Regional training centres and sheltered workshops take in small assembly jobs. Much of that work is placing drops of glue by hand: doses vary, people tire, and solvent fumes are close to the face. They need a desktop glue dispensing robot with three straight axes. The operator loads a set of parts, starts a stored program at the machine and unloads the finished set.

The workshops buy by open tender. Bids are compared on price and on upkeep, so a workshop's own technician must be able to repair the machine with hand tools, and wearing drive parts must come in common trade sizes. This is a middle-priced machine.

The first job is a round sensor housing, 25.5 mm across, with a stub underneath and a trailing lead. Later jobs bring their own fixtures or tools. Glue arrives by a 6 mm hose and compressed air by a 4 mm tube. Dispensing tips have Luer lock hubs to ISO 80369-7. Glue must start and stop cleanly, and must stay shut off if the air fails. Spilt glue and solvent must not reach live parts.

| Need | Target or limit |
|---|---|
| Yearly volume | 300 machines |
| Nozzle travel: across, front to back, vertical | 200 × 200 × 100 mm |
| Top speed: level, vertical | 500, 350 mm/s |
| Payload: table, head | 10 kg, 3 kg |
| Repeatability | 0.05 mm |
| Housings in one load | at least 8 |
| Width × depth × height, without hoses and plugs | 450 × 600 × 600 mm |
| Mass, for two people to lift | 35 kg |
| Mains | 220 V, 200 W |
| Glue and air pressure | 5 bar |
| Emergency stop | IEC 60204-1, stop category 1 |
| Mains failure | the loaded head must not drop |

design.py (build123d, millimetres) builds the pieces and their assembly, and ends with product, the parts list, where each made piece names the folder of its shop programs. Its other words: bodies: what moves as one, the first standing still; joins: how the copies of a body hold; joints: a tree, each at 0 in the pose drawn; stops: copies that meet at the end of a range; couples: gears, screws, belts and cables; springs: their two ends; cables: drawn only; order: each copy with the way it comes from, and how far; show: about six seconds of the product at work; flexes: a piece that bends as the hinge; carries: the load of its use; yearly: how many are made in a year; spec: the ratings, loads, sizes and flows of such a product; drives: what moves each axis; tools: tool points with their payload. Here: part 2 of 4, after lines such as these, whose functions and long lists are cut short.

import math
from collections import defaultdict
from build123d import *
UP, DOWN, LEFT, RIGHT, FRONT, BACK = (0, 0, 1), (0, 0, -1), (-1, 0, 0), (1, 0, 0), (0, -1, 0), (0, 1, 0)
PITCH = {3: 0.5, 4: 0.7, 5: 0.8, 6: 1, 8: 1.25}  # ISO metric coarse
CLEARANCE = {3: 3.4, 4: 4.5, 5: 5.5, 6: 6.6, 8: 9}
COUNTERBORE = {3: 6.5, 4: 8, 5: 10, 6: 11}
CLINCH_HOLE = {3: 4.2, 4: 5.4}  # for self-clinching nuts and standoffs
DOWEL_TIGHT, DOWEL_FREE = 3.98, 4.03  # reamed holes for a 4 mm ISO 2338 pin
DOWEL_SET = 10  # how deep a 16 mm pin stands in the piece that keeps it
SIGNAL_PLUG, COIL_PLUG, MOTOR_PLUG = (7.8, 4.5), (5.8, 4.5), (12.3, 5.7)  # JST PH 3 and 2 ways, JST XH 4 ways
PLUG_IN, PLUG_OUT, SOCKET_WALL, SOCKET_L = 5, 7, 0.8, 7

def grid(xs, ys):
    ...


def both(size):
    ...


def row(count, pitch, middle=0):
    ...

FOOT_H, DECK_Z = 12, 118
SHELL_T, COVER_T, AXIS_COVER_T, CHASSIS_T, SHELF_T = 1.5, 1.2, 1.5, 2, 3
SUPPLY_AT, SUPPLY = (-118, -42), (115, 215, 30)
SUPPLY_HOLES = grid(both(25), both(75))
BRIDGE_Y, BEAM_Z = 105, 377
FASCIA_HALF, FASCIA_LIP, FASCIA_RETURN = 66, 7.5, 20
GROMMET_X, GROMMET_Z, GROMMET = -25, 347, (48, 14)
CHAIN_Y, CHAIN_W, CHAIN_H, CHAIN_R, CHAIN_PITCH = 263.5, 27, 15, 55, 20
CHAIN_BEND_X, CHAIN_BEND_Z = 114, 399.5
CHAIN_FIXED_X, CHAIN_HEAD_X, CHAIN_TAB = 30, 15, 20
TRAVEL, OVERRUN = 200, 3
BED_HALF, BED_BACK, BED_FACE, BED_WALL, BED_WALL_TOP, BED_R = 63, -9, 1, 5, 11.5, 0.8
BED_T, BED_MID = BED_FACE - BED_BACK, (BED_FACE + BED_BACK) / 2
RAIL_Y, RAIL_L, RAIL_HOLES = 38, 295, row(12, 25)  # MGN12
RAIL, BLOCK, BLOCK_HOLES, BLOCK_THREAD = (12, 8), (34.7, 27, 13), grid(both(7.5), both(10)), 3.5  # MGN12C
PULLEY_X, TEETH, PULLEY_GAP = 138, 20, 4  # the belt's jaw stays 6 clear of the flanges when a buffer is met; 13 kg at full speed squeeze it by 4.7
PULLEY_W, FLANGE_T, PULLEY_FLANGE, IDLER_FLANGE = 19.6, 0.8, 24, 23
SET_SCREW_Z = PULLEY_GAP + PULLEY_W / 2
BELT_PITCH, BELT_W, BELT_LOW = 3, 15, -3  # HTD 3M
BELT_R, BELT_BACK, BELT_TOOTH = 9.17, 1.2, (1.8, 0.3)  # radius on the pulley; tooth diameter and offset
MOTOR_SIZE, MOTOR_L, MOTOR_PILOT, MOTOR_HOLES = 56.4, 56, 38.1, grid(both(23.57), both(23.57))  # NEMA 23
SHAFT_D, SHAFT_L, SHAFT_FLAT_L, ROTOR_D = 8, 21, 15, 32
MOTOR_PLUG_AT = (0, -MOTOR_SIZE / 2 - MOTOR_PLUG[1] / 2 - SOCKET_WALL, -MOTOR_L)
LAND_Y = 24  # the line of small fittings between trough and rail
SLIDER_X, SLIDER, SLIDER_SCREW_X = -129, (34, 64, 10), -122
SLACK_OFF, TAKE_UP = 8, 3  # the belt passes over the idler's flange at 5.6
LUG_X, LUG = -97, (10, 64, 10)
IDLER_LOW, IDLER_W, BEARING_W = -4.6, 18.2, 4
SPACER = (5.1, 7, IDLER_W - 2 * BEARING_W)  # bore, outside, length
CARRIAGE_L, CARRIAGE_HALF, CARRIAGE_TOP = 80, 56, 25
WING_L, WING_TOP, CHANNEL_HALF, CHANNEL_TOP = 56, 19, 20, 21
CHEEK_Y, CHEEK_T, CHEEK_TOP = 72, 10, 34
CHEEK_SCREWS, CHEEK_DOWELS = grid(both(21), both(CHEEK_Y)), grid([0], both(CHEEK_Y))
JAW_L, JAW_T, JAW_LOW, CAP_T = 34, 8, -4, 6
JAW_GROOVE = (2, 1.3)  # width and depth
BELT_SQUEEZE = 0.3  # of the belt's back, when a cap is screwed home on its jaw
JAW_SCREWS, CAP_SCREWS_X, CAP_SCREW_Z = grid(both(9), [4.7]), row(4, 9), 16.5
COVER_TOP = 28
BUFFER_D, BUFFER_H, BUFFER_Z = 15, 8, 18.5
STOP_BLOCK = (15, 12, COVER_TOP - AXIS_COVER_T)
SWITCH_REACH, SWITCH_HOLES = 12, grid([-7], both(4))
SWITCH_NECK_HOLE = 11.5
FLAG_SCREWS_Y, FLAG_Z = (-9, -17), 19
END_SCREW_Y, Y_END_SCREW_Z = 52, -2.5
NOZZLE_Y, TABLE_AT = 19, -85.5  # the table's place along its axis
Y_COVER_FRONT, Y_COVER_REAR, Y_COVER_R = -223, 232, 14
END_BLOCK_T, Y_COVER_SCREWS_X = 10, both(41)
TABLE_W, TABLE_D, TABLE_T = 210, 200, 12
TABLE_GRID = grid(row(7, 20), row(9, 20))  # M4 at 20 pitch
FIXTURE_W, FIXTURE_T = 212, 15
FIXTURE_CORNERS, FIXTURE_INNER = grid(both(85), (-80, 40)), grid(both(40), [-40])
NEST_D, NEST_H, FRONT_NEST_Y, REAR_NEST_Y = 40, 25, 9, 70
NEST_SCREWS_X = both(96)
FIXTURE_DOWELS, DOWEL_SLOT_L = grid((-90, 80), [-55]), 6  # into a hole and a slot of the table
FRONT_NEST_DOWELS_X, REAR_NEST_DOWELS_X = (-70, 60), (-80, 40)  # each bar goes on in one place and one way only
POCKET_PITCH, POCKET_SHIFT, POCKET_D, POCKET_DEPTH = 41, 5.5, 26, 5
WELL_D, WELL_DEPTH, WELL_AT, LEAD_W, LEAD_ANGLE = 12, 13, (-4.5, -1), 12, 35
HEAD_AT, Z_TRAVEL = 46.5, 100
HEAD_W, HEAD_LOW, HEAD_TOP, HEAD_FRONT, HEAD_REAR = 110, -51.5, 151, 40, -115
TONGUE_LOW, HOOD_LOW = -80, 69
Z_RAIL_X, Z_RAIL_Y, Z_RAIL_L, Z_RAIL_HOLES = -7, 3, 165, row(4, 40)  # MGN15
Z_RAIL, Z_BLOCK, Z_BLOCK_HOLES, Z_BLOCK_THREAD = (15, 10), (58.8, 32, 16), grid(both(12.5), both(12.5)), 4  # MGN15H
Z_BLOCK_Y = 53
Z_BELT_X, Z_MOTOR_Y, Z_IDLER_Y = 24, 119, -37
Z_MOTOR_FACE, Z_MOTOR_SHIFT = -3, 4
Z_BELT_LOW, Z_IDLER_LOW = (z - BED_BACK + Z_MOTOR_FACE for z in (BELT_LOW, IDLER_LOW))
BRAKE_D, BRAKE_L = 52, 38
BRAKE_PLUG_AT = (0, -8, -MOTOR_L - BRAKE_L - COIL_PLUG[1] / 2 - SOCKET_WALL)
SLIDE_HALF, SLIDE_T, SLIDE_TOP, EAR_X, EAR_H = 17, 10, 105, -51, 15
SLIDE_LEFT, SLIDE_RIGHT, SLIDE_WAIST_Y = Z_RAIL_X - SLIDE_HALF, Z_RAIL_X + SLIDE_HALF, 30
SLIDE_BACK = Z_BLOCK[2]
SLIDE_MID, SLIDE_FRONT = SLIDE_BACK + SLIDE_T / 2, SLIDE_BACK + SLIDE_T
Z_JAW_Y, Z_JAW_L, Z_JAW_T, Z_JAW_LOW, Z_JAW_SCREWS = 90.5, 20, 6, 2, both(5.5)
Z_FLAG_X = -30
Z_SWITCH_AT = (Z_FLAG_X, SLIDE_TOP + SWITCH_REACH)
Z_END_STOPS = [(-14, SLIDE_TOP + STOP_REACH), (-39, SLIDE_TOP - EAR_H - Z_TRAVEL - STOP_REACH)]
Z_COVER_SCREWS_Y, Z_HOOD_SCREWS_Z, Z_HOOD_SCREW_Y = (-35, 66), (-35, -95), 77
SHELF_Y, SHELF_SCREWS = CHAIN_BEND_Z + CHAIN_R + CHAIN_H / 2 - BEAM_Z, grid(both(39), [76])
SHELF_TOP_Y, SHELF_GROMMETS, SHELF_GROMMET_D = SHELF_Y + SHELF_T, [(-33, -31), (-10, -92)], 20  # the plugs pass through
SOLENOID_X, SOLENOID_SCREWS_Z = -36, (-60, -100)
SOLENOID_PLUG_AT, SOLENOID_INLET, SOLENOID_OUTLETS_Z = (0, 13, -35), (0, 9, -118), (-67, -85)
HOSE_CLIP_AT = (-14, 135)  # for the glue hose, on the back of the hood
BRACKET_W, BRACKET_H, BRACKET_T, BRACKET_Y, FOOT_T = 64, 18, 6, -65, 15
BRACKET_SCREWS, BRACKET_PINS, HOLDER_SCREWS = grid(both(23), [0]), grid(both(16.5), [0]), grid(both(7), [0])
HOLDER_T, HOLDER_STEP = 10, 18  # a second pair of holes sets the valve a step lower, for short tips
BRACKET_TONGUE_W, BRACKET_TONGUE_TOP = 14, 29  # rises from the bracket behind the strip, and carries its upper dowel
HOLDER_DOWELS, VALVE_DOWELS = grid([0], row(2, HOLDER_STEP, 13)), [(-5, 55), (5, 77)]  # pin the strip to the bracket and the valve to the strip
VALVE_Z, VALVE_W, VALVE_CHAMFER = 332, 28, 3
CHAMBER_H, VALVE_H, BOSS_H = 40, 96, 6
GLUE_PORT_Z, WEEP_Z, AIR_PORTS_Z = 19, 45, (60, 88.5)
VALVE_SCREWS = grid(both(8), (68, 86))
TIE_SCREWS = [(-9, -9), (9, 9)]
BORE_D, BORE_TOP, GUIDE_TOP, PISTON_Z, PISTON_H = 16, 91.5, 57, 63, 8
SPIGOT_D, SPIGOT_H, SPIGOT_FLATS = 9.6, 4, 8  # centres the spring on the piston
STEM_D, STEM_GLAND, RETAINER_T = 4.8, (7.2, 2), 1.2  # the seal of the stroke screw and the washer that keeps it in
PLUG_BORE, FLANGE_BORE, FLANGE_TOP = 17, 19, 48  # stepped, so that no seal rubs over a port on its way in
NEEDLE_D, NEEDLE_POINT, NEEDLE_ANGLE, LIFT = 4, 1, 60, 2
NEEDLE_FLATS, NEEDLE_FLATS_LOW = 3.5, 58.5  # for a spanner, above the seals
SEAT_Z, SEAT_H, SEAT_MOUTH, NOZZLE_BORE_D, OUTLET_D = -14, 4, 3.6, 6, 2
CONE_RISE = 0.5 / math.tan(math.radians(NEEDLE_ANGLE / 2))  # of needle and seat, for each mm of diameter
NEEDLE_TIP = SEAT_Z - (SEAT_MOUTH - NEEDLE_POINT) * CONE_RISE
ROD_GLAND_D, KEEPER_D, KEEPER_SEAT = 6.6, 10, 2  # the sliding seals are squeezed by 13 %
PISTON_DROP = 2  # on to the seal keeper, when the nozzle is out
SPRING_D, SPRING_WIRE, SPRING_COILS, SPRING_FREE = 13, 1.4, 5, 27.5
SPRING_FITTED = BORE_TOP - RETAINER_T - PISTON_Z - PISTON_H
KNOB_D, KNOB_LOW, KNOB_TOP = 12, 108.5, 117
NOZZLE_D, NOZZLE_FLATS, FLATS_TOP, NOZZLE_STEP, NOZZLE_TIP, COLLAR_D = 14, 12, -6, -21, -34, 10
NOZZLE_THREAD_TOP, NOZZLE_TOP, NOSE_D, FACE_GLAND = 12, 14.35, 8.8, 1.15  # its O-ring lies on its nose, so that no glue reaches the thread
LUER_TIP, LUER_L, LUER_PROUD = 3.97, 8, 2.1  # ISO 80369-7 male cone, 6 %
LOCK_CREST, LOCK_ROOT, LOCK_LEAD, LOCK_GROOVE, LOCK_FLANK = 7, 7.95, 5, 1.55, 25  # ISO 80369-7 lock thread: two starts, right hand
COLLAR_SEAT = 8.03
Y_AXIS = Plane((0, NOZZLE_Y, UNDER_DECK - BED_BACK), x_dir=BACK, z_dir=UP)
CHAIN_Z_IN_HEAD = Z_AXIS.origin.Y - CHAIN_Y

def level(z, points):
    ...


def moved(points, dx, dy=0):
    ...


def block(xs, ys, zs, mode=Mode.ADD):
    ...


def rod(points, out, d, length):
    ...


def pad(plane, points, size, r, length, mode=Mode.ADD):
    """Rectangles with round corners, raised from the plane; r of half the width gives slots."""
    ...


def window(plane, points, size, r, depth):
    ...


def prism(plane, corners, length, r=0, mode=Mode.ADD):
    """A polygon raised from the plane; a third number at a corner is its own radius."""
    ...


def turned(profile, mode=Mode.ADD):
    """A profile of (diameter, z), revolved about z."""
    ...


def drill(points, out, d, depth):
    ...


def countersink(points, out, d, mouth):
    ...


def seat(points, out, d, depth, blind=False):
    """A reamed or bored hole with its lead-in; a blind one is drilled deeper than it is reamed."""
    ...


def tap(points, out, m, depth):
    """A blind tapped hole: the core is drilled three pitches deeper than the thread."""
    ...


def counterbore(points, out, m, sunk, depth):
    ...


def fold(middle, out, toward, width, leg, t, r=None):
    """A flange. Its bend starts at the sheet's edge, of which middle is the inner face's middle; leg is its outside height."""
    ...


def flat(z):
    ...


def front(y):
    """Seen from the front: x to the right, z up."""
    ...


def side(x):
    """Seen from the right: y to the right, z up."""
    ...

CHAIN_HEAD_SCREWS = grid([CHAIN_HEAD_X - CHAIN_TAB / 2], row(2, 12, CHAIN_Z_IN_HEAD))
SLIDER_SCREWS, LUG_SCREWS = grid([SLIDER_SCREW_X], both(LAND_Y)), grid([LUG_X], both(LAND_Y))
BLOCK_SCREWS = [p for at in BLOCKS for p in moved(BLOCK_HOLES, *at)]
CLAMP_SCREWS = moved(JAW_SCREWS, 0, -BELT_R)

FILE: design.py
def make_carriage():
    """A saddle on four guide blocks, whose cheeks rise past the edges of the fixed cover"""
    with BuildPart() as carriage:
        low, tip = BLOCK[2], CHEEK_Y + CHEEK_T / 2
        quarter = [(CARRIAGE_L / 2, CARRIAGE_HALF, 2), (WING_L / 2, CARRIAGE_HALF, 6), (WING_L / 2, tip, 2)]
        half = quarter + [(-x, y, r) for x, y, r in reversed(quarter)]
        prism(flat(low), half + [(-x, -y, r) for x, y, r in half], CHEEK_TOP - low)
        inside = CHEEK_Y - CHEEK_T / 2
        block(both(CARRIAGE_L), both(inside), (CARRIAGE_TOP, CHEEK_TOP), Mode.SUBTRACT)
        for s in both(1):
            block(both(CARRIAGE_L), (s * (CARRIAGE_HALF - 2), s * inside), (WING_TOP, CARRIAGE_TOP), Mode.SUBTRACT)
        block(both(CARRIAGE_L), both(CHANNEL_HALF), (low, CHANNEL_TOP), Mode.SUBTRACT)
        block(both(CARRIAGE_L / 2), (CHANNEL_HALF, RAIL_Y - BLOCK[1] / 2), (low - 1, low))  # the blocks of the first rail lie against this edge
        counterbore(level(CARRIAGE_TOP, BLOCK_SCREWS), UP, 3, 7, CARRIAGE_TOP - low)
        drill(level(CARRIAGE_TOP, CLAMP_SCREWS), UP, CLEARANCE[3], CARRIAGE_TOP - CHANNEL_TOP)
        countersink(level(CARRIAGE_TOP, CLAMP_SCREWS), UP, CLEARANCE[3], 6.72)
        tap(level(CHEEK_TOP, CHEEK_SCREWS), UP, 4, 12)
        seat(level(CHEEK_TOP, CHEEK_DOWELS), UP, DOWEL_TIGHT, DOWEL_SET, blind=True)
        tap([(-CARRIAGE_L / 2, y - LAND_Y, FLAG_Z) for y in FLAG_SCREWS_Y], LEFT, 3, 6)
    return carriage.part


def toothed_jaw(length, t, low, high, grooves, groove):
    """A jaw whose grooves take the belt's teeth; y = 0 on its toothed face."""
    width, depth = groove
    block(both(length / 2), (0, t), (low, high))
    pad(flat(low), grid(grooves, [0]), (width, 2 * depth), width / 2, high - low, Mode.SUBTRACT)


JAW_GROOVES, Z_JAW_GROOVES = row(12, BELT_PITCH), row(8, BELT_PITCH)  # the outer ones run out at the jaws' ends


def make_belt_jaw():
    with BuildPart() as jaw:
        toothed_jaw(JAW_L, JAW_T, JAW_LOW, CHANNEL_TOP, JAW_GROOVES, JAW_GROOVE)
        block(both(JAW_L), (0, JAW_GROOVE[1] + 0.2), (BELT_LOW + BELT_W + 0.5, CHANNEL_TOP), Mode.SUBTRACT)
        drill([(x, JAW_T, CAP_SCREW_Z) for x in CAP_SCREWS_X], BACK, 3, JAW_T)
        tap(level(CHANNEL_TOP, JAW_SCREWS), UP, 3, 7.5)
    return jaw.part


def make_belt_cap():
    """Presses the belt's back into the jaw; y = 0 on the jaw's toothed face."""
    with BuildPart() as cap:
        block(both(JAW_L / 2), (-CAP_T, BELT_SQUEEZE - BELT_BACK), (JAW_LOW, CHANNEL_TOP - 0.5))
        block(both(JAW_L / 2), (-CAP_T, JAW_GROOVE[1] + 0.2), (BELT_LOW + BELT_W + 0.7, CHANNEL_TOP - 0.5))
        drill([(x, -CAP_T, CAP_SCREW_Z) for x in CAP_SCREWS_X], FRONT, CLEARANCE[3], CAP_T + 2)
    return cap.part


def make_idler_slider():
    """Carries the idler's pin, and slides on the bed's back to tension the belt; z = 0 on the bed"""
    with BuildPart() as slider:
        pad(flat(0), [(0, 0)], SLIDER[:2], 3, -SLIDER[2])
        window(flat(0), moved(SLIDER_SCREWS, (TAKE_UP - SLACK_OFF) / 2 - SLIDER_X), (4.5 + SLACK_OFF + TAKE_UP, 4.5), 2.25, SLIDER[2])
        seat([(-PULLEY_X - SLIDER_X, 0, -SLIDER[2])], DOWN, 8, SLIDER[2])
    return slider.part


def make_tension_lug():
    """Holds the screw that pushes the slider; z = 0 on the bed"""
    with BuildPart() as lug:
        pad(flat(0), [(0, 0)], LUG[:2], 1, -LUG[2])
        drill(level(0, moved(LUG_SCREWS, -LUG_X)), UP, CLEARANCE[4], LUG[2])
        drill([(LUG[0] / 2, 0, -LUG[2] / 2)], RIGHT, 4, LUG[0])
    return lug.part


def make_stop_block():
    """Holds a buffer square to the slide; on X and Y its top bears the cover"""
    with BuildPart() as stop:
        pad(flat(0), [(0, 0)], STOP_BLOCK[:2], 0, STOP_BLOCK[2])
        tap([(0, 0, 0)], DOWN, 5, 10.5)
        drill([(STOP_BLOCK[0] / 2, 0, BUFFER_Z)], RIGHT, 4, STOP_BLOCK[0])
    return stop.part


def pin_profile(head, shank, shoulder, journal, groove, low, face, bearing, width):
    """Head, press fit from low to face, shoulder, bearing journal (ground to k5) and the groove of a DIN 6799 clip."""
    groove_d, groove_w = groove
    clip = bearing + width + 0.1
    end = clip + groove_w + 1.2
    return [(0, low - 2), (head - 0.6, low - 2), (head, low - 1.7), (head, low), (shank, low), (shank, face - 1), (shoulder, face),
            (shoulder, bearing), (journal, bearing), (journal, clip), (groove_d, clip), (groove_d, clip + groove_w), (journal, clip + groove_w),
            (journal, end - 0.3), (journal - 0.6, end), (0, end)]


IDLER_PIN = pin_profile(11, 8.03, 7, 5, (4, 0.8), BED_BACK - SLIDER[2], BED_BACK, IDLER_LOW, IDLER_W)
Z_IDLER_PIN = pin_profile(11, 8.03, 7, 5, (4, 0.8), BED_BACK, BED_FACE, Z_IDLER_LOW, IDLER_W)


def make_idler_pin():
    with BuildPart() as pin:
        turned(IDLER_PIN)
    return pin.part


def make_idler_spacer():
    """Between the inner rings, so that pressing them on puts no load on the balls"""
    with BuildPart() as spacer:
        bore, outside, length = SPACER
        turned([(bore, 0), (outside, 0), (outside, length), (bore, length)])
    return spacer.part


def make_flag():
    """Its blade, on y = 0, enters the home switch; x = 0 on the slide's end"""
    with BuildPart() as flag:
        t = COVER_T
        block((-t, 0), (-21, -1.5 * t), both(4))
        fold((-t, -1.5 * t, 0), BACK, LEFT, 8, SWITCH_REACH + 1, t)
        block((-SWITCH_REACH - 1, -5), both(t / 2), (-12, -4))
        drill([(0, y, 0) for y in FLAG_SCREWS_Y], RIGHT, CLEARANCE[3], t)
    return flag.part


def make_y_end_block():
    """Closes the Y axis at the rear and carries its cover; x = 0 on the bed's end."""
    with BuildPart() as end:
        top = COVER_TOP - AXIS_COVER_T
        prism(side(0), [(-BED_HALF, BED_BACK), (BED_HALF, BED_BACK), (BED_HALF, WING_TOP, 1), (BED_HALF - 8, WING_TOP, 3.5), (BED_HALF - 8, top, 1),
                        (8 - BED_HALF, top, 1), (8 - BED_HALF, WING_TOP, 3.5), (-BED_HALF, WING_TOP, 1)], END_BLOCK_T)
        counterbore([(END_BLOCK_T, y, Y_END_SCREW_Z) for y in both(END_SCREW_Y)], RIGHT, 4, 4.5, END_BLOCK_T)
        tap(level(top, grid([END_BLOCK_T / 2], Y_COVER_SCREWS_X)), UP, 4, 9)
    return end.part


def make_y_cover():
    with BuildPart() as cover:
        t, nose, rear = AXIS_COVER_T, Y_COVER_FRONT + Y_COVER_R - NOZZLE_Y, Y_COVER_REAR - NOZZLE_Y
        block((nose, rear), both(BED_HALF - 2 * t), (COVER_TOP - t, COVER_TOP))
        block((nose, nose + 2), both(BED_HALF), (COVER_TOP - t, COVER_TOP))
        fold((nose, 0, COVER_TOP - t), LEFT, DOWN, 2 * BED_HALF, Y_AXIS.origin.Z + COVER_TOP - DECK_Z - 0.3, t, Y_COVER_R - t)
        for s in both(1):
            fold(((nose + 3.5 + rear) / 2, s * (BED_HALF - 2 * t), COVER_TOP - t), (0, s, 0), DOWN, rear - nose - 3.5, FASCIA_LIP, t)
        drill([(Y_COVER_FRONT - NOZZLE_Y, y, Y_END_SCREW_Z) for y in both(END_SCREW_Y)], LEFT, CLEARANCE[4], t)
        drill(level(COVER_TOP, grid([rear - END_BLOCK_T / 2], Y_COVER_SCREWS_X)), UP, 5, t)
    return cover.part


# ---------------------------------------------------------------- table and fixture

TABLE_SCREWS, TABLE_DOWELS = [(y, x) for x, y in CHEEK_SCREWS], [(y, x) for x, y in CHEEK_DOWELS]
NEST_SCREWS = grid(NEST_SCREWS_X, (FRONT_NEST_Y, REAR_NEST_Y))
NEST_DOWELS = grid(FRONT_NEST_DOWELS_X, [FRONT_NEST_Y]) + grid(REAR_NEST_DOWELS_X, [REAR_NEST_Y])


def make_table():
    with BuildPart() as table:
        pad(flat(0), [(0, 0)], (TABLE_W, TABLE_D), 4, TABLE_T)
        drill(level(TABLE_T, TABLE_GRID + FIXTURE_CORNERS), UP, 4, TABLE_T)
        counterbore(level(TABLE_T, TABLE_SCREWS), UP, 4, 5, TABLE_T)
        seat(level(0, TABLE_DOWELS), DOWN, DOWEL_FREE, TABLE_T)
        seat(level(TABLE_T, FIXTURE_DOWELS[:1]), UP, DOWEL_FREE, TABLE_T)
        window(flat(TABLE_T), FIXTURE_DOWELS[1:], (DOWEL_SLOT_L, DOWEL_FREE), DOWEL_FREE / 2, 7)
    return table.part


def make_fixture_plate():
    with BuildPart() as plate:
        pad(flat(0), [(0, 0)], (FIXTURE_W, TABLE_D), 3, FIXTURE_T)
        counterbore(level(FIXTURE_T, FIXTURE_CORNERS + FIXTURE_INNER), UP, 4, 8, FIXTURE_T)
        counterbore(level(0, NEST_SCREWS), DOWN, 4, 6, FIXTURE_T)
        seat(level(0, FIXTURE_DOWELS), DOWN, DOWEL_TIGHT, DOWEL_SET, blind=True)
        seat(level(FIXTURE_T, NEST_DOWELS), UP, DOWEL_TIGHT, DOWEL_SET, blind=True)
    return plate.part


def nest(count, dowels):
    """A bar of pockets, each with a well and a slanted way for the part's lead."""
    pockets = grid(row(count, POCKET_PITCH, POCKET_SHIFT), [0])
    pad(flat(0), [(0, 0)], (FIXTURE_W, NEST_D), 2, NEST_H)
    with BuildSketch(flat(NEST_H)) as recesses:
        with Locations(*pockets):
            Circle(POCKET_D / 2)
            with PolarLocations(NEST_D * 0.6, 1, 180 + LEAD_ANGLE):
                Rectangle(NEST_D * 1.2, LEAD_W)
    extrude(recesses.sketch, -POCKET_DEPTH, mode=Mode.SUBTRACT)
    drill(level(NEST_H, moved(pockets, *WELL_AT)), UP, WELL_D, WELL_DEPTH)
    tap(level(0, grid(NEST_SCREWS_X, [0])), DOWN, 4, 12.5)
    seat(level(0, grid(dowels, [0])), DOWN, DOWEL_FREE, 7, blind=True)


def make_front_nest():
    with BuildPart() as bar:
        nest(5, FRONT_NEST_DOWELS_X)
    return bar.part


def make_rear_nest():
    with BuildPart() as bar:
        nest(4, REAR_NEST_DOWELS_X)
    return bar.part


# ---------------------------------------------------------------- Z head

Z_RAIL_SCREWS = grid([Z_RAIL_X], [Z_RAIL_Y + y for y in Z_RAIL_HOLES])
Z_MOTOR_SCREWS = moved(MOTOR_HOLES, Z_BELT_X, Z_MOTOR_Y)
Z_BLOCK_SCREWS = moved(Z_BLOCK_HOLES, Z_RAIL_X, Z_BLOCK_Y)
Z_SWITCH_SCREWS = moved([(y, -x) for x, y in SWITCH_HOLES], *Z_SWITCH_AT)
Z_JAW_X = Z_BELT_X - BELT_R


def make_z_plate():
    """The head's back plate, on the X carriage's cheeks"""
    with BuildPart() as plate:
        half = [(WING_L / 2, TONGUE_LOW, 2), (WING_L / 2, HEAD_LOW + 1, 6), (HEAD_W / 2, HEAD_LOW + 1, 2), (HEAD_W / 2, HEAD_TOP - 2, 2)]
        prism(flat(BED_BACK), half + [(-x, y, r) for x, y, r in reversed(half)], BED_T)
        window(flat(BED_FACE), [(Z_RAIL_X - 0.5, Z_RAIL_Y - 6)], (Z_RAIL[0] + 1, Z_RAIL_L + 24), 6, BED_FACE)  # the rail lies against its right shoulder
        drill(level(0, Z_RAIL_SCREWS), UP, 3, -BED_BACK)
        counterbore(level(BED_FACE, CHEEK_SCREWS), UP, 4, 4.5, BED_T)
        seat(level(BED_BACK, CHEEK_DOWELS), DOWN, DOWEL_FREE, 6.5, blind=True)
        pilot, room = MOTOR_PILOT + 0.2, MOTOR_SIZE / 2 + 0.8
        left, low = Z_BELT_X - room, Z_MOTOR_Y - room - Z_MOTOR_SHIFT / 2
        prism(flat(BED_BACK), [(left, low, 5.5), (HEAD_W, low), (HEAD_W, HEAD_TOP), (left, HEAD_TOP)], Z_MOTOR_FACE - BED_BACK, mode=Mode.SUBTRACT)
        window(flat(BED_FACE), [(Z_BELT_X, Z_MOTOR_Y)], (pilot, pilot + Z_MOTOR_SHIFT), pilot / 2, BED_T)
        window(flat(BED_FACE), Z_MOTOR_SCREWS, (4.5, 4.5 + Z_MOTOR_SHIFT), 2.25, BED_T)
        seat([(Z_BELT_X, Z_IDLER_Y, BED_BACK)], DOWN, 8, BED_T)
        drill(level(BED_FACE, SHELF_SCREWS), UP, 4, BED_T)
        counterbore(level(BED_BACK, Z_END_STOPS), DOWN, 5, 5.5, BED_T)
        drill(level(BED_FACE, Z_SWITCH_SCREWS), UP, 3, BED_T)
        drill(level(BED_FACE, [Z_SWITCH_AT]), UP, SWITCH_NECK_HOLE, BED_T)
        for s in both(1):
            tap([(s * HEAD_W / 2, y, BED_MID) for y in Z_COVER_SCREWS_Y], (s, 0, 0), 3, 8)
    return plate.part


def make_z_slide():
    """On the guide block, with an ear for buffer and flag and a wide foot for the valve's bracket"""
    with BuildPart() as slide:
        low, foot, wide, ear = BRACKET_Y - BRACKET_H / 2, BRACKET_Y + BRACKET_H / 2 - OVERRUN, BRACKET_W / 2, SLIDE_TOP - EAR_H
        prism(flat(SLIDE_BACK), [(-wide, low), (wide, low), (wide, foot), (SLIDE_RIGHT, foot, 6), (SLIDE_RIGHT, SLIDE_TOP), (EAR_X, SLIDE_TOP), (EAR_X, ear), (SLIDE_LEFT, ear, 6),
                                 (SLIDE_LEFT, SLIDE_WAIST_Y), (-SLIDE_HALF, SLIDE_WAIST_Y + Z_RAIL_X, 6), (-SLIDE_HALF, foot, 6), (-wide, foot)], SLIDE_T, 1)
        counterbore(level(SLIDE_FRONT, Z_BLOCK_SCREWS), UP, 3, 3.5, SLIDE_T)
        drill(level(SLIDE_FRONT, moved(BRACKET_SCREWS, 0, BRACKET_Y)), UP, 4, SLIDE_T)
        seat(level(SLIDE_FRONT, moved(BRACKET_PINS, 0, BRACKET_Y)), UP, DOWEL_TIGHT, SLIDE_T)
        tap([(SLIDE_RIGHT, Z_JAW_Y + y, SLIDE_MID) for y in Z_JAW_SCREWS], RIGHT, 3, 8)
        tap([(Z_FLAG_X + x, SLIDE_TOP, SLIDE_MID) for x in FLAG_SCREWS_Y], BACK, 3, 6)
    return slide.part


def make_z_belt_jaw():
    with BuildPart() as jaw:
        toothed_jaw(Z_JAW_L, Z_JAW_T, Z_JAW_LOW, SLIDE_FRONT, Z_JAW_GROOVES, JAW_GROOVE)
        block(both(Z_JAW_L), (0, JAW_GROOVE[1] + 0.2), (Z_BELT_LOW + BELT_W + 0.5, SLIDE_FRONT), Mode.SUBTRACT)
        drill([(x, Z_JAW_T, SLIDE_MID) for x in Z_JAW_SCREWS], BACK, CLEARANCE[3], Z_JAW_T)
    return jaw.part


def make_z_belt_cap():
    """Lies on the slide's edge, behind the belt's back; y = 0 on the jaw's toothed face."""
    with BuildPart() as cap:
        back = SLIDE_RIGHT - Z_JAW_X
        block(both(Z_JAW_L / 2), (back, BELT_SQUEEZE - BELT_BACK), (Z_JAW_LOW, SLIDE_FRONT))
        block(both(Z_JAW_L / 2), (back, JAW_GROOVE[1] + 0.2), (Z_BELT_LOW + BELT_W + 0.7, SLIDE_FRONT))
        drill([(x, back, SLIDE_MID) for x in Z_JAW_SCREWS], FRONT, CLEARANCE[3], 7)
    return cap.part


def make_z_idler_pin():
    with BuildPart() as pin:
        turned(Z_IDLER_PIN)
    return pin.part


def make_z_shelf():
    """Reaches back over the beam to the cable chain, and carries solenoid and hood"""
    with BuildPart() as shelf:
        t, half, top = SHELF_T, HEAD_W / 2 - 2 * SHELF_T, SHELF_Y + SHELF_T
        start, rear, tail = BED_BACK - 2 * t, HEAD_REAR + 2, CHAIN_Z_IN_HEAD - CHAIN_W / 2
        prism(front(top), [(-half, start), (-half, rear), (-15, rear, 6), (-15, tail, 3), (25, tail, 3), (25, rear, 6), (half, rear), (half, start)], t)
        for x, _ in SHELF_SCREWS:  # a foot to each side of the X carriage
            fold((x, SHELF_Y, start), UP, FRONT, 16, 19, t)
        drill(level(BED_BACK, SHELF_SCREWS), UP, CLEARANCE[4], t)
        for s in both(1):
            fold((s * half, SHELF_Y, sum(Z_HOOD_SCREWS_Z) / 2), (s, 0, 0), FRONT, 90, 17, t)
            drill([(s * HEAD_W / 2, Z_HOOD_SCREW_Y, z) for z in Z_HOOD_SCREWS_Z], (s, 0, 0), 3, t)
        drill([(x, top, z) for x, z in SHELF_GROMMETS], BACK, SHELF_GROMMET_D, t)
        drill([(SOLENOID_X, top, z) for z in SOLENOID_SCREWS_Z], BACK, CLEARANCE[3], t)
        drill([(x, top, z) for x, z in CHAIN_HEAD_SCREWS], BACK, 3, t)
    return shelf.part


def make_z_cover():
    """Its underside, notched for the slide, keeps fingers from the belt."""
    with BuildPart() as cover:
        t, half, leg = COVER_T, HEAD_W / 2 - COVER_T, HEAD_FRONT - BED_BACK
        low, top = HEAD_LOW + 2 * t, HEAD_TOP - 2 * t
        block(both(half), (low, top), (HEAD_FRONT - t, HEAD_FRONT))
        fold((0, top, HEAD_FRONT - t), BACK, DOWN, 2 * half - 0.6, leg, t)
        fold((0, low, HEAD_FRONT - t), FRONT, DOWN, 2 * half - 0.6, HEAD_FRONT - BED_FACE - 0.5, t)
        window(front(HEAD_LOW), [(Z_RAIL_X, 0)], (2 * SLIDE_HALF + 2, 2 * SLIDE_FRONT + 2), 1, t)
        for s in both(1):
            fold((s * half, (low + top) / 2, HEAD_FRONT - t), (s, 0, 0), DOWN, top - low - 0.6, leg, t)
            block((s * HEAD_W / 2, s * (HEAD_W / 2 + t)), (HEAD_LOW, HEAD_TOP), (BED_BACK, HEAD_FRONT - 2 * t))
            drill([(s * (HEAD_W / 2 + t), y, BED_MID) for y in Z_COVER_SCREWS_Y], (s, 0, 0), 3.6, t)
    return cover.part


HOOD_GROMMET_AT = (SOLENOID_X, sum(SOLENOID_OUTLETS_Z) / 2)


def make_z_hood():
    """Over the Z motor, behind the Z cover"""
    with BuildPart() as hood:
        t, half, start, rear = COVER_T, HEAD_W / 2 - COVER_T, BED_BACK - 0.3, HEAD_REAR + 2 * COVER_T
        block(both(half), (HEAD_TOP - t, HEAD_TOP), (rear, start))
        fold((0, HEAD_TOP - t, rear), DOWN, FRONT, 2 * half - 0.6, HEAD_TOP - SHELF_Y - SHELF_T - 0.5, t)
        for s in both(1):
            fold((s * half, HEAD_TOP - t, (start + rear + 0.3) / 2), (s, 0, 0), FRONT, start - rear - 0.3, HEAD_TOP - HOOD_LOW, t)
            block((s * HEAD_W / 2, s * (HEAD_W / 2 + t)), (HOOD_LOW, HEAD_TOP - 2 * t), (HEAD_REAR, rear + 0.3))
            drill([(s * (HEAD_W / 2 + t), Z_HOOD_SCREW_Y, z) for z in Z_HOOD_SCREWS_Z], (s, 0, 0), 3.6, t)
        window(flat(HEAD_REAR + t), [(SOLENOID_X, SHELF_Y)], (11, 36), 5.5, t)  # the solenoid's inlet
        window(front(HEAD_TOP - t), [HOOD_GROMMET_AT], GROMMET[::-1], GROMMET[1] / 2, t)  # its two tubes rise through here and arch over to the valve
        drill(level(HEAD_REAR + t, [HOSE_CLIP_AT]), UP, CLEARANCE[3], t)
        window(flat(HEAD_REAR + t), grid(row(6, 8, Z_BELT_X - 4), [Z_MOTOR_Y]), (3, 34), 1.5, t)
    return hood.part


# ---------------------------------------------------------------- valve and its holder

def make_slide_foot():
    """Brings the bracket out in front of the Z cover"""
    with BuildPart() as foot:
        pad(flat(0), [(0, 0)], (BRACKET_W, BRACKET_H), 1, FOOT_T)
        drill(level(FOOT_T, BRACKET_SCREWS), UP, CLEARANCE[4], FOOT_T)
        seat(level(FOOT_T, BRACKET_PINS), UP, DOWEL_FREE, FOOT_T)
        drill(level(FOOT_T, HOLDER_SCREWS), UP, COUNTERBORE[4], 5)
    return foot.part


def make_cross_bracket():
    with BuildPart() as bracket:
        half = [(BRACKET_W / 2, -BRACKET_H / 2), (BRACKET_W / 2, BRACKET_H / 2), (BRACKET_TONGUE_W / 2, BRACKET_H / 2, 6), (BRACKET_TONGUE_W / 2, BRACKET_TONGUE_TOP, 3)]
        prism(flat(0), half + [(-x, *rest) for x, *rest in reversed(half)], BRACKET_T, 1)
        window(flat(BRACKET_T), grid(both(20), [0]), (16, 10), 3.5, 2)
        drill(level(BRACKET_T, BRACKET_SCREWS + HOLDER_SCREWS), UP, CLEARANCE[4], BRACKET_T)
        seat(level(0, BRACKET_PINS), DOWN, DOWEL_FREE, BRACKET_T)
        seat(level(BRACKET_T, HOLDER_DOWELS), UP, DOWEL_TIGHT, BRACKET_T)
    return bracket.part


HOLDER_SCREW_Z = BEAM_Z + BRACKET_Y - VALVE_Z


def make_holder_strip():
    """Between the bracket and the valve, which it holds high enough for a dispensing tip; y is the height on the valve, z = 0 on the bracket."""
    with BuildPart() as strip:
        low = HOLDER_SCREW_Z - BRACKET_H / 2
        pad(flat(0), [(0, (low + VALVE_H) / 2)], (VALVE_W, VALVE_H - low), 1, HOLDER_T)
        settings = lambda points: sorted({p for height in (HOLDER_SCREW_Z, HOLDER_SCREW_Z + HOLDER_STEP) for p in moved(points, 0, height)})
        drill(level(0, settings(HOLDER_SCREWS)), DOWN, 4, HOLDER_T)
        seat(level(0, settings(HOLDER_DOWELS)), DOWN, DOWEL_FREE, 7, blind=True)
        seat(level(0, VALVE_DOWELS), DOWN, DOWEL_TIGHT, HOLDER_T)
        counterbore(level(0, VALVE_SCREWS), DOWN, 3, 3.5, HOLDER_T)
    return strip.part


def valve_bar(low, high):
    with BuildSketch(flat(low)) as section:
        Rectangle(VALVE_W, VALVE_W)
        chamfer(section.vertices(), VALVE_CHAMFER)
    extrude(section.sketch, high - low)


def make_valve_cylinder():
    with BuildPart() as cylinder:
        valve_bar(CHAMBER_H, VALVE_H)
        rod([(0, 0, VALVE_H)], UP, KNOB_D, BOSS_H)
        drill([(0, 0, CHAMBER_H)], DOWN, FLANGE_BORE, FLANGE_TOP - CHAMBER_H)
        seat([(0, 0, FLANGE_TOP)], DOWN, PLUG_BORE, PISTON_Z - FLANGE_TOP)
        seat([(0, 0, PISTON_Z)], DOWN, BORE_D, BORE_TOP - PISTON_Z)
        drill([(0, 0, BORE_TOP)], DOWN, *STEM_GLAND)
        drill([(0, 0, VALVE_H + BOSS_H)], UP, 6, VALVE_H + BOSS_H - BORE_TOP)
        drill([(0, -VALVE_W / 2, z) for z in AIR_PORTS_Z], FRONT, 5, VALVE_W / 2)  # M5 air ports
        drill([(0, -VALVE_W / 2, WEEP_Z)], FRONT, 2, VALVE_W / 2)
        tap(level(CHAMBER_H, TIE_SCREWS), DOWN, 3, 8)
        tap([(x, VALVE_W / 2, z) for x, z in VALVE_SCREWS], BACK, 3, 6.3)
        seat([(x, VALVE_W / 2, z) for x, z in VALVE_DOWELS], BACK, DOWEL_FREE, 4.2, blind=True)
    return cylinder.part


# Steps of the chamber's bores, as (diameter, depth)
GLAND = [(10, 4), (ROD_GLAND_D, 5.8), (NEEDLE_D + 0.3, 14)]  # the guide's spigot, the needle's O-ring, the needle
ROOM = [(10, NOZZLE_THREAD_TOP + 1), (9, NOZZLE_TOP + FACE_GLAND), (NOZZLE_BORE_D, 27)]  # M10 x 1, the seat of the nozzle's O-ring, the glue's room
GLUE_PORT = [(10, 7), (9, 8.7), (5, VALVE_W / 2 - 1.5)]  # M10 x 1, its core, the way in


def make_glue_chamber():
    with BuildPart() as chamber:
        valve_bar(0, CHAMBER_H)
        top, bottom, port = [(0, 0, CHAMBER_H)], [(0, 0, 0)], [(0, -VALVE_W / 2, GLUE_PORT_Z)]
        for mouth, out, steps in ((top, UP, GLAND), (bottom, DOWN, ROOM), (port, FRONT, GLUE_PORT)):
            for d, depth in steps:
                drill(mouth, out, d, depth)
        seat(top, UP, *GLAND[0])
        counterbore(level(0, TIE_SCREWS), DOWN, 3, 12, CHAMBER_H)
    return chamber.part


PISTON_D, PLUG_D, FLANGE_D, GROOVE_DEPTH, PISTON_GROOVE_D = BORE_D - 0.15, PLUG_BORE - 0.06, FLANGE_BORE - 0.2, 1.15, BORE_D - 2.6


def ring_groove(z, d, root=None):
    """For an O-ring of 1.5 cord, ISO 3601-2."""
    root = root or d - 2 * GROOVE_DEPTH
    return [(d, z - 1), (root, z - 1), (root, z + 1), (d, z + 1)]


KEEPER_LOW, KEEPER_TOP = GUIDE_TOP - KEEPER_SEAT, PISTON_Z - PISTON_DROP
GUIDE_RING_Z, ROD_RING_Z, PISTON_RING_Z = 52, KEEPER_LOW - 1, PISTON_Z + PISTON_H / 2
GUIDE = [(9.35, CHAMBER_H - 3.8), (9.95, CHAMBER_H - 3.5), (9.95, CHAMBER_H), (FLANGE_D, CHAMBER_H), *ring_groove(WEEP_Z, FLANGE_D), (FLANGE_D, FLANGE_TOP),
         (PLUG_D, FLANGE_TOP), *ring_groove(GUIDE_RING_Z, PLUG_D), (PLUG_D, GUIDE_TOP - 0.5), (PLUG_D - 1, GUIDE_TOP)]
PISTON_TOP = PISTON_Z + PISTON_H
PISTON = [(PISTON_D - 1, PISTON_Z), (PISTON_D, PISTON_Z + 0.5), *ring_groove(PISTON_RING_Z, PISTON_D, PISTON_GROOVE_D), (PISTON_D, PISTON_TOP - 0.5), (PISTON_D - 1, PISTON_TOP),
          (SPIGOT_D, PISTON_TOP), (SPIGOT_D, PISTON_TOP + SPIGOT_H - 0.5), (SPIGOT_D - 1, PISTON_TOP + SPIGOT_H)]
PISTON_CORE_Z = PISTON_TOP + 3 * PITCH[3]
NEEDLE = [(0, NEEDLE_TIP), (NEEDLE_POINT, NEEDLE_TIP), (NEEDLE_D, NEEDLE_TIP + (NEEDLE_D - NEEDLE_POINT) * CONE_RISE), (NEEDLE_D, PISTON_Z), (2.3, PISTON_Z), (2.3, PISTON_Z + 1.3), (3, PISTON_Z + 1.3),
          (3, PISTON_Z + 6.6), (2.2, PISTON_Z + 7), (0, PISTON_Z + 7)]
STOP_Z, STEM_TOP, THREAD_TOP = PISTON_TOP + SPIGOT_H + LIFT, BORE_TOP + STEM_GLAND[1] + LIFT, KNOB_LOW - 1.5
STROKE_SCREW = [(0, STOP_Z), (STEM_D - 1, STOP_Z), (STEM_D, STOP_Z + 1), (STEM_D, STEM_TOP), (6, STEM_TOP + 0.6), (6, THREAD_TOP), (4.6, THREAD_TOP), (4.6, KNOB_LOW),
                (KNOB_D - 1, KNOB_LOW), (KNOB_D, KNOB_LOW + 0.5), (KNOB_D, KNOB_TOP - 0.5), (KNOB_D - 1, KNOB_TOP), (0, KNOB_TOP)]
CONE_TOP, COLLAR_LOW, SEAT_LOW, GUIDE_BORE = NOZZLE_TIP + LUER_L, NOZZLE_TIP + LUER_PROUD, SEAT_Z - SEAT_H, NEEDLE_D + 0.03
NOZZLE = [(LUER_TIP, NOZZLE_TIP), (LUER_TIP + 0.06 * LUER_L, CONE_TOP), (COLLAR_SEAT - 0.5, CONE_TOP), (COLLAR_SEAT + 0.04, CONE_TOP + 0.5), (COLLAR_SEAT + 0.04, NOZZLE_STEP),
          (COLLAR_D, NOZZLE_STEP), (NOZZLE_D, NOZZLE_STEP + 5), (NOZZLE_D, 0), (8.5, 0), (8.5, 2), (10, 2), (10, NOZZLE_THREAD_TOP - 0.6), (NOSE_D, NOZZLE_THREAD_TOP), (NOSE_D, NOZZLE_TOP)]

NOZZLE_BORE = [(NOZZLE_BORE_D, NOZZLE_TOP), (NOZZLE_BORE_D, SEAT_LOW + 0.6), (NOZZLE_BORE_D - 0.2, SEAT_LOW + 0.6), (NOZZLE_BORE_D - 0.2, SEAT_LOW), (OUTLET_D, SEAT_LOW), (OUTLET_D, NOZZLE_TIP)]
SEAT = [(NOZZLE_BORE_D - 0.5, SEAT_LOW), (NOZZLE_BORE_D - 0.3, SEAT_LOW + 0.7), (NOZZLE_BORE_D + 0.08, SEAT_LOW + 1.2), (NOZZLE_BORE_D + 0.08, SEAT_Z)]
KEEPER = [(KEEPER_D - 0.4, KEEPER_LOW), (KEEPER_D + 0.05, KEEPER_LOW + 0.4), (KEEPER_D + 0.05, KEEPER_TOP)]
KEEPER_BORE = NEEDLE_D + 0.3
COLLAR = [(COLLAR_D - 0.6, COLLAR_LOW), (COLLAR_D, COLLAR_LOW + 0.3), (COLLAR_D, NOZZLE_STEP - 0.3), (COLLAR_D - 0.6, NOZZLE_STEP)]


def make_needle_guide():
    """Closes the cylinder and centres it on the chamber; what leaks past either rod seal drains at its waist"""
    with BuildPart() as guide:
        steps = [(KEEPER_D, GUIDE_TOP, ROD_RING_Z + 1), (ROD_GLAND_D, ROD_RING_Z + 1, ROD_RING_Z - 1), (GUIDE_BORE, ROD_RING_Z - 1, GUIDE[0][1])]
        turned(GUIDE + [(d, z) for d, *span in steps for z in span])
        drill([(0, -FLANGE_D / 2, WEEP_Z)], FRONT, 1.5, FLANGE_D / 2)
    return guide.part


def make_seal_keeper():
    """Closes the open gland of the rod seal, and stops the piston before the needle's flats reach that seal"""
    with BuildPart() as keeper:
        turned(KEEPER + [(KEEPER_BORE, KEEPER_TOP), (KEEPER_BORE, KEEPER_LOW)])
    return keeper.part


def spanner_flats(width, low, high):
    for s in both(1):
        block((s * width / 2, s * VALVE_W), both(VALVE_W), (low, high), Mode.SUBTRACT)


def make_piston():
    """Its thread is blind, so that no air passes it"""
    with BuildPart() as piston:
        core = 3 - PITCH[3]
        turned(PISTON + [(0, PISTON_TOP + SPIGOT_H), (0, PISTON_CORE_Z + 0.3 * core), (core, PISTON_CORE_Z), (core, PISTON_TOP), (3, PISTON_TOP), (3, PISTON_Z)])
        spanner_flats(SPIGOT_FLATS, PISTON_TOP, PISTON_TOP + SPIGOT_H)
    return piston.part


def make_needle():
    with BuildPart() as needle:
        turned(NEEDLE)
        spanner_flats(NEEDLE_FLATS, NEEDLE_FLATS_LOW, PISTON_Z)
    return needle.part


def make_valve_spring():
    """4.3 N a mm: 35 N shut and 44 N open, against 6 N from the glue and up to 16 N of seal drag; the air lifts with 75 N. Drawn as a tube"""
    with BuildPart() as spring:
        turned([(SPRING_D - 2 * SPRING_WIRE, 0), (SPRING_D, 0), (SPRING_D, SPRING_FITTED), (SPRING_D - 2 * SPRING_WIRE, SPRING_FITTED)])
    return spring.part


def make_stroke_screw():
    """Its knurled knob sets how far the needle lifts."""
    with BuildPart() as screw:
        turned(STROKE_SCREW)
    return screw.part


def make_nozzle():
    """Holds the needle's seat, and ends in a male Luer cone for the dispensing tip."""
    with BuildPart() as nozzle:
        turned(NOZZLE + NOZZLE_BORE)
        spanner_flats(NOZZLE_FLATS, NOZZLE_STEP, FLATS_TOP)
    return nozzle.part


def make_valve_seat():
    """The needle beds into its cone with 19 MPa at most, under spring and air together"""
    with BuildPart() as bush:
        turned(SEAT + [(SEAT_MOUTH, SEAT_Z), (OUTLET_D, SEAT_Z - (SEAT_MOUTH - OUTLET_D) * CONE_RISE), (OUTLET_D, SEAT_LOW)])
    return bush.part


def make_luer_collar():
    """Its thread takes the two lugs of a Luer-lock tip and draws the hub on to the cone."""
    inner = LOCK_CREST - 0.4
    half = LOCK_GROOVE / 2 + (LOCK_ROOT - inner) / 2 * math.tan(math.radians(LOCK_FLANK))
    with BuildPart() as turn:
        with BuildSketch(Plane.XZ) as section:
            Polygon((inner / 2, -half), (LOCK_ROOT / 2, -LOCK_GROOVE / 2), (LOCK_ROOT / 2, LOCK_GROOVE / 2), (inner / 2, half), align=None)
        with BuildLine() as path:
            Helix(LOCK_LEAD, LOCK_LEAD, LOCK_ROOT / 2)
        sweep(section.sketch, path.line, is_frenet=True)
    with BuildPart() as collar:
        turned(COLLAR + [(COLLAR_SEAT, NOZZLE_STEP), (COLLAR_SEAT, CONE_TOP), (LOCK_CREST, CONE_TOP), (LOCK_CREST, COLLAR_LOW)])
        for start in (0, 180):
            for z in (COLLAR_LOW - LOCK_LEAD / 2, COLLAR_LOW + LOCK_LEAD / 2):
                with Locations(Pos(0, 0, z) * Rot(0, 0, start)):
                    add(turn.part, mode=Mode.SUBTRACT)
    return collar.part


# ---------------------------------------------------------------- standard parts

def hexagon(z, flats, length, mode=Mode.ADD):
    with BuildSketch(flat(z)) as outline:
        RegularPolygon(flats / 2, 6, major_radius=False)
    extrude(outline.sketch, length, mode=mode)


def shank(d, length):
    return [(0, -length), (0.78 * d, -length), (d, 0.11 * d - length)]


def make_cap_screw(d, length):
    head, key = {3: (5.5, 2.5), 4: (7, 3), 5: (8.5, 4), 6: (10, 5)}[d]
    with BuildPart() as screw:
        turned(shank(d, length) + [(d, 0), (head, 0), (head, d), (0, d)])
        hexagon(d, key, -0.55 * d, Mode.SUBTRACT)
    return screw.part


def domed_head(d, length, head, rim, height, crown):
    with BuildSketch(Plane.XZ) as half:
        with BuildLine():
            Polyline(*[(x / 2, z) for x, z in [(crown, height), (0, height)] + shank(d, length) + [(d, 0), (head, 0), (head, rim)]])
            RadiusArc((head / 2, rim), (crown / 2, height), -head / 2)
        make_face()
    revolve(half.sketch, Axis.Z)


def make_button_screw(d, length):
    head, key = {3: (5.7, 2), 4: (7.6, 2.5), 6: (10.5, 4)}[d]
    with BuildPart() as screw:
        domed_head(d, length, head, 0.08 * d, 0.55 * d, 1.25 * key)
        hexagon(0.55 * d, key, -0.35 * d, Mode.SUBTRACT)
    return screw.part


def make_pan_screw(d, length):
    head, height = {2.9: (5.5, 2.4), 3: (5.6, 2.4), 3.9: (7.5, 3.1), 4: (8, 3.1)}[d]
    with BuildPart() as screw:
        domed_head(d, length, head, 0.45 * height, height, 0.6 * head)
        for size in ((0.5 * head, 0.13 * head), (0.13 * head, 0.5 * head)):
            window(flat(height), [(0, 0)], size, 0, 0.6 * height)
    return screw.part


def make_countersunk_screw(d, length):
    with BuildPart() as screw:
        turned(shank(d, length) + [(d, -0.62 * d), (2.24 * d, 0), (0, 0)])
        hexagon(0, 2, -1.1, Mode.SUBTRACT)
    return screw.part


def make_set_screw(d, length):
    with BuildPart() as screw:
        turned(shank(d, length) + [(d, 0), (0, 0)])
        hexagon(0, d / 2, -d / 2, Mode.SUBTRACT)
    return screw.part


def make_nut(d, flats, height):
    with BuildPart() as nut:
        hexagon(0, flats, height)
        drill([(0, 0, height)], UP, d, height)
    return nut.part


def make_clinch_nut(d, outside, height):
    with BuildPart() as nut:
        turned([(d, -0.9), (CLINCH_HOLE[d], -0.9), (CLINCH_HOLE[d], 0), (outside, 0), (outside, height), (d, height)])
    return nut.part


def make_ring(bore, outside, height):
    """Washers, bearing rings, inserts and standoffs."""
    with BuildPart() as ring:
        turned([(bore, 0), (outside, 0), (outside, height), (bore, height)])
    return ring.part


def make_dowel(d, length):
    with BuildPart() as dowel:
        turned([(0, 0), (0.8 * d, 0), (d, 0.1 * d), (d, length - 0.1 * d), (0.8 * d, length), (0, length)])
    return dowel.part


def make_e_clip(groove, outside, t):
    with BuildPart() as clip:
        turned([(groove, 0), (outside, 0), (outside, t), (groove, t)])
        block((0, outside), both(0.42 * groove), (0, t), Mode.SUBTRACT)
    return clip.part


def make_o_ring(bore, cord):
    with BuildPart() as ring:
        Torus((bore + cord) / 2, cord / 2)
    return ring.part


def make_ring_lug():
    with BuildPart() as lug:
        turned([(4.3, 0), (8, 0), (8, 0.8), (4.3, 0.8)])
        block(both(2), (3, 16), (0, 0.8))
        rod([(0, 8, 2.4)], BACK, 4.4, 8)
    return lug.part


# ---------------------------------------------------------------- bought drive parts

def guide_section(width, height, play):
    """A rail with a ball track in each flank."""
    w, h = width / 2 + play, height + play
    half = [(w, 0), (w, height - 4 + play), (w - 1, height - 3), (w, height - 2 - play), (w, h)]
    return half + [(-y, z) for y, z in reversed(half)]


def make_rail(size, length, holes):
    with BuildPart() as rail:
        prism(side(-length / 2), guide_section(*size, 0), length)
        drill(level(size[1], grid(holes, [0])), UP, 3.5, size[1])
        drill(level(size[1], grid(holes, [0])), UP, 6, 4.5)
    return rail.part


def make_guide_block(rail, size, holes, thread):
    length, width, top = size
    with BuildPart() as guide:
        block(both(length / 2 - 6), both(width / 2), (top / 4, top))
        block(both(length / 2), both(width / 2 - 0.5), (top / 4, top - 0.5))  # end caps with wipers
        prism(side(-length), guide_section(*rail, 0.02), 2 * length, mode=Mode.SUBTRACT)
        tap(level(top, holes), UP, 3, thread)
    return guide.part


def plug_plane(at, out, along):
    """At a socket's mouth: z points out of it, x along its row of pins."""
    return Plane(at, x_dir=along, z_dir=out)


MOTOR_SOCKET, BRAKE_SOCKET = plug_plane(MOTOR_PLUG_AT, DOWN, RIGHT), plug_plane(BRAKE_PLUG_AT, FRONT, LEFT)
SWITCH_SOCKET, SOLENOID_SOCKET = plug_plane((0, 0, -BED_T), DOWN, BACK), plug_plane(SOLENOID_PLUG_AT, FRONT, RIGHT)


def lead_socket(plane, size, length=SOCKET_L):
    """With a window for the catch, which also keys the plug."""
    pad(plane, [(0, 0)], [v + 2 * SOCKET_WALL for v in size], 0, -length)
    window(plane, [(0, 0)], [v + 0.2 for v in size], 0, PLUG_IN)
    window(plane.offset(-1.5), [(0, size[1] / 2 + SOCKET_WALL / 2)], (2.4, SOCKET_WALL), 0, 2.5)


def make_plug(size):
    with BuildPart() as housing:
        pad(flat(-PLUG_IN), [(0, 0)], size, 0, PLUG_IN + PLUG_OUT)
        prism(side(-1), [(size[1] / 2, -3.8), (size[1] / 2 + 0.5, -1.6), (size[1] / 2, -1.6)], 2)
    return housing.part


def make_motor_stator():
    """Two end bells and the lamination stack; the mounting face is z = 0."""
    with BuildPart() as stator:
        for low, high, cut in ((0, -10, 2.5), (-10, 10 - MOTOR_L, 4.5), (10 - MOTOR_L, -MOTOR_L, 2.5)):
            with BuildSketch(flat(low)) as section:
                Rectangle(MOTOR_SIZE, MOTOR_SIZE)
                chamfer(section.vertices(), cut)
            extrude(section.sketch, high - low)
        rod([(0, 0, 0)], UP, MOTOR_PILOT - 0.05, 1.6)
        drill([(0, 0, 1.6)], UP, SHAFT_D + 0.04, MOTOR_L - 2)
        drill([(0, 0, -10)], UP, ROTOR_D + 0.4, MOTOR_L - 20)
        window(flat(-5), [(1.2 * x, 1.2 * y) for x, y in MOTOR_HOLES], (21, 21), 5, MOTOR_L)
        drill(level(0, MOTOR_HOLES), UP, 4.5, 5)
        lead_socket(MOTOR_SOCKET, MOTOR_PLUG)
    return stator.part


def make_z_brake():
    """Spring-applied, on the motor's rear shaft end."""
    with BuildPart() as brake:
        rod([(0, 0, -MOTOR_L)], DOWN, BRAKE_D, BRAKE_L)
        lead_socket(BRAKE_SOCKET, COIL_PLUG)
    return brake.part


def make_rotor():
    """With two flats for the pulley's set screws."""
    with BuildPart() as rotor:
        turned([(0, 4 - MOTOR_L), (SHAFT_D, 4 - MOTOR_L), (SHAFT_D, 10.2 - MOTOR_L), (ROTOR_D, 10.2 - MOTOR_L), (ROTOR_D, -10.2), (SHAFT_D, -10.2),
                (SHAFT_D, SHAFT_L - 0.4), (SHAFT_D - 0.8, SHAFT_L), (0, SHAFT_L)])
        block((SHAFT_D / 2 - 0.5, SHAFT_D), both(SHAFT_D), (SHAFT_L - SHAFT_FLAT_L, SHAFT_L), Mode.SUBTRACT)
        block(both(SHAFT_D), (SHAFT_D / 2 - 0.5, SHAFT_D), (SHAFT_L - SHAFT_FLAT_L, SHAFT_L), Mode.SUBTRACT)
    return rotor.part


def toothed_rim(low, high, flange, outer_flange=True):
    with BuildSketch(flat(low)) as rim:
        Circle(BELT_R)
        with PolarLocations(BELT_R - BELT_TOOTH[1], TEETH):
            Circle(BELT_TOOTH[0] / 2 + 0.05, mode=Mode.SUBTRACT)
    extrude(rim.sketch, high - low)
    rod([(0, 0, low)], UP, flange, FLANGE_T)
    if outer_flange:
        rod([(0, 0, high)], DOWN, flange, FLANGE_T)


def make_pulley():
    """Without a hub: its two set screws lie below the roots of the teeth, in the middle of the shaft's flats."""
    with BuildPart() as pulley:
        toothed_rim(PULLEY_GAP, PULLEY_GAP + PULLEY_W, PULLEY_FLANGE)
        drill([(0, 0, PULLEY_GAP)], DOWN, SHAFT_D + 0.02, PULLEY_W)
        drill([(BELT_R, 0, SET_SCREW_Z)], RIGHT, 3, BELT_R - SHAFT_D / 4)
        drill([(0, BELT_R, SET_SCREW_Z)], BACK, 3, BELT_R - SHAFT_D / 4)
    return pulley.part


def make_idler(outer_flange=True):
    """For two 695 bearings. That of Z has no outer flange, so that its belt slides on."""
    with BuildPart() as idler:
        toothed_rim(0, IDLER_W, IDLER_FLANGE, outer_flange)
        drill([(0, 0, IDLER_W)], UP, 11.5, IDLER_W)
        seat([(0, 0, IDLER_W)], UP, 12.99, BEARING_W)  # N7
        seat([(0, 0, 0)], DOWN, 12.99, BEARING_W)
    return idler.part


def make_belt(centres):
    with BuildPart() as belt:
        with BuildSketch():
            SlotCenterToCenter(centres, 2 * (BELT_R + BELT_BACK))
            SlotCenterToCenter(centres, 2 * BELT_R, mode=Mode.SUBTRACT)
            line = BELT_R - BELT_TOOTH[1]
            turns = [k * 2 * math.pi / TEETH for k in range(1, TEETH // 2)]
            wrapped = [(s * (centres / 2 + line * math.sin(a)), line * math.cos(a)) for s in both(1) for a in turns]
            with Locations(*grid(row(round(centres / BELT_PITCH) + 1, BELT_PITCH), both(line)), *wrapped):
                Circle(BELT_TOOTH[0] / 2)
        extrude(amount=BELT_W)
    return belt.part


def make_buffer():
    with BuildPart() as buffer:
        turned(shank(4, 10) + [(4, 0), (BUFFER_D, 0), (BUFFER_D, BUFFER_H - 0.5), (BUFFER_D - 1, BUFFER_H), (0, BUFFER_H)])
    return buffer.part


def make_home_switch():
    with BuildPart() as switch:
        block(both(3), both(6.7), (0, 12))
        block(both(3), both(3), (4, 12), Mode.SUBTRACT)
        block((-10.5, -3), both(6.7), (0, 2))
        drill(level(2, SWITCH_HOLES), UP, 3.2, 2)
        lead_socket(SWITCH_SOCKET, SIGNAL_PLUG, BED_T)  # reaches through the bed
    return switch.part


def make_cable_chain():
    fixed, moving = CHAIN_FIXED_X - CHAIN_BEND_X, HEAD_AT + CHAIN_HEAD_X - CHAIN_BEND_X

    def band(height, width, mode):
        with BuildSketch(Plane.XZ) as loop:
            with BuildLine():
                for r in (CHAIN_R - height / 2, CHAIN_R + height / 2):
                    Line((fixed, -r), (0, -r))
                    CenterArc((0, 0), r, -90, 180)
                    Line((0, r), (moving, r))
                Line((fixed, -CHAIN_R - height / 2), (fixed, -CHAIN_R + height / 2))
                Line((moving, CHAIN_R - height / 2), (moving, CHAIN_R + height / 2))
            make_face()
        extrude(loop.sketch, width / 2, both=True, mode=mode)

    links = [Location((x, 0, -CHAIN_R)) for x in range(-CHAIN_PITCH, int(fixed), -CHAIN_PITCH)]
    links += [Location((x, 0, CHAIN_R)) for x in range(-CHAIN_PITCH, int(moving), -CHAIN_PITCH)]
    links += [Rot(0, -angle, 0) * Pos(0, 0, -CHAIN_R) for angle in range(0, 181, 20)]
    with BuildPart() as chain:
        band(CHAIN_H, CHAIN_W, Mode.ADD)
        band(CHAIN_H - 5, CHAIN_W - 6, Mode.SUBTRACT)
        with Locations(*links):
            Box(CHAIN_PITCH / 2, CHAIN_W - 6, CHAIN_H + 4, mode=Mode.SUBTRACT)  # gaps between the cross bars
            with Locations((0, -CHAIN_W / 2, 0), (0, CHAIN_W / 2, 0)):
                Box(1, 2, CHAIN_H + 4, mode=Mode.SUBTRACT)  # joints of the side plates
    return chain.part


CHAIN_TAB_T = 4
CHAIN_END_HOLES = level(CHAIN_TAB_T - CHAIN_H / 2, grid([-CHAIN_TAB / 2], both(6)))


def make_chain_end():
    with BuildPart() as end:
        block((-CHAIN_TAB, 0), both(CHAIN_W / 2), (-CHAIN_H / 2, CHAIN_TAB_T - CHAIN_H / 2))
        for s in both(1):
            block((-7, 0), (s * CHAIN_W / 2, s * (CHAIN_W / 2 - 3)), both(CHAIN_H / 2))
        drill(CHAIN_END_HOLES, UP, CLEARANCE[3], CHAIN_TAB_T)
        countersink(CHAIN_END_HOLES, UP, CLEARANCE[3], 6.72)
    return end.part


# ---------------------------------------------------------------- bought electric and air parts

def make_foot():
    with BuildPart() as foot:
        turned([(0, -FOOT_H), (24, -FOOT_H), (28, 2 - FOOT_H), (32, 0), (8, 0), (8, 13), (6.4, 14), (0, 14)])
    return foot.part


SUPPLY_TERMINALS = dict(zip(("L", "N", "earth", "-V 1", "-V 2", "-V 3", "+V 1", "+V 2", "+V 3"), row(9, 9.5)))


def make_power_supply():
    w, length, h = SUPPLY
    with BuildPart() as supply:
        block(both(w / 2), both(length / 2), (0, h))
        block(both(w / 2 - 1), (length / 2 - 18, length / 2), (8, h), Mode.SUBTRACT)
        block(both(44), (length / 2 - 15, length / 2 - 2), (8, 22))
        window(flat(22), grid(SUPPLY_TERMINALS.values(), [length / 2 - 7.5]), (8, 11), 0, 5)
        window(flat(h), grid(both(26), row(12, 14, -10)), (42, 5), 0, 1)
        drill(level(0, SUPPLY_HOLES), DOWN, 4, 5)
    return supply.part


DRIVER_PLUG_X, DRIVER_PLUG_Z, DRIVER_PLUGS_Y = -44, 30, {"step": -30, "power": 14, "motor": 32}
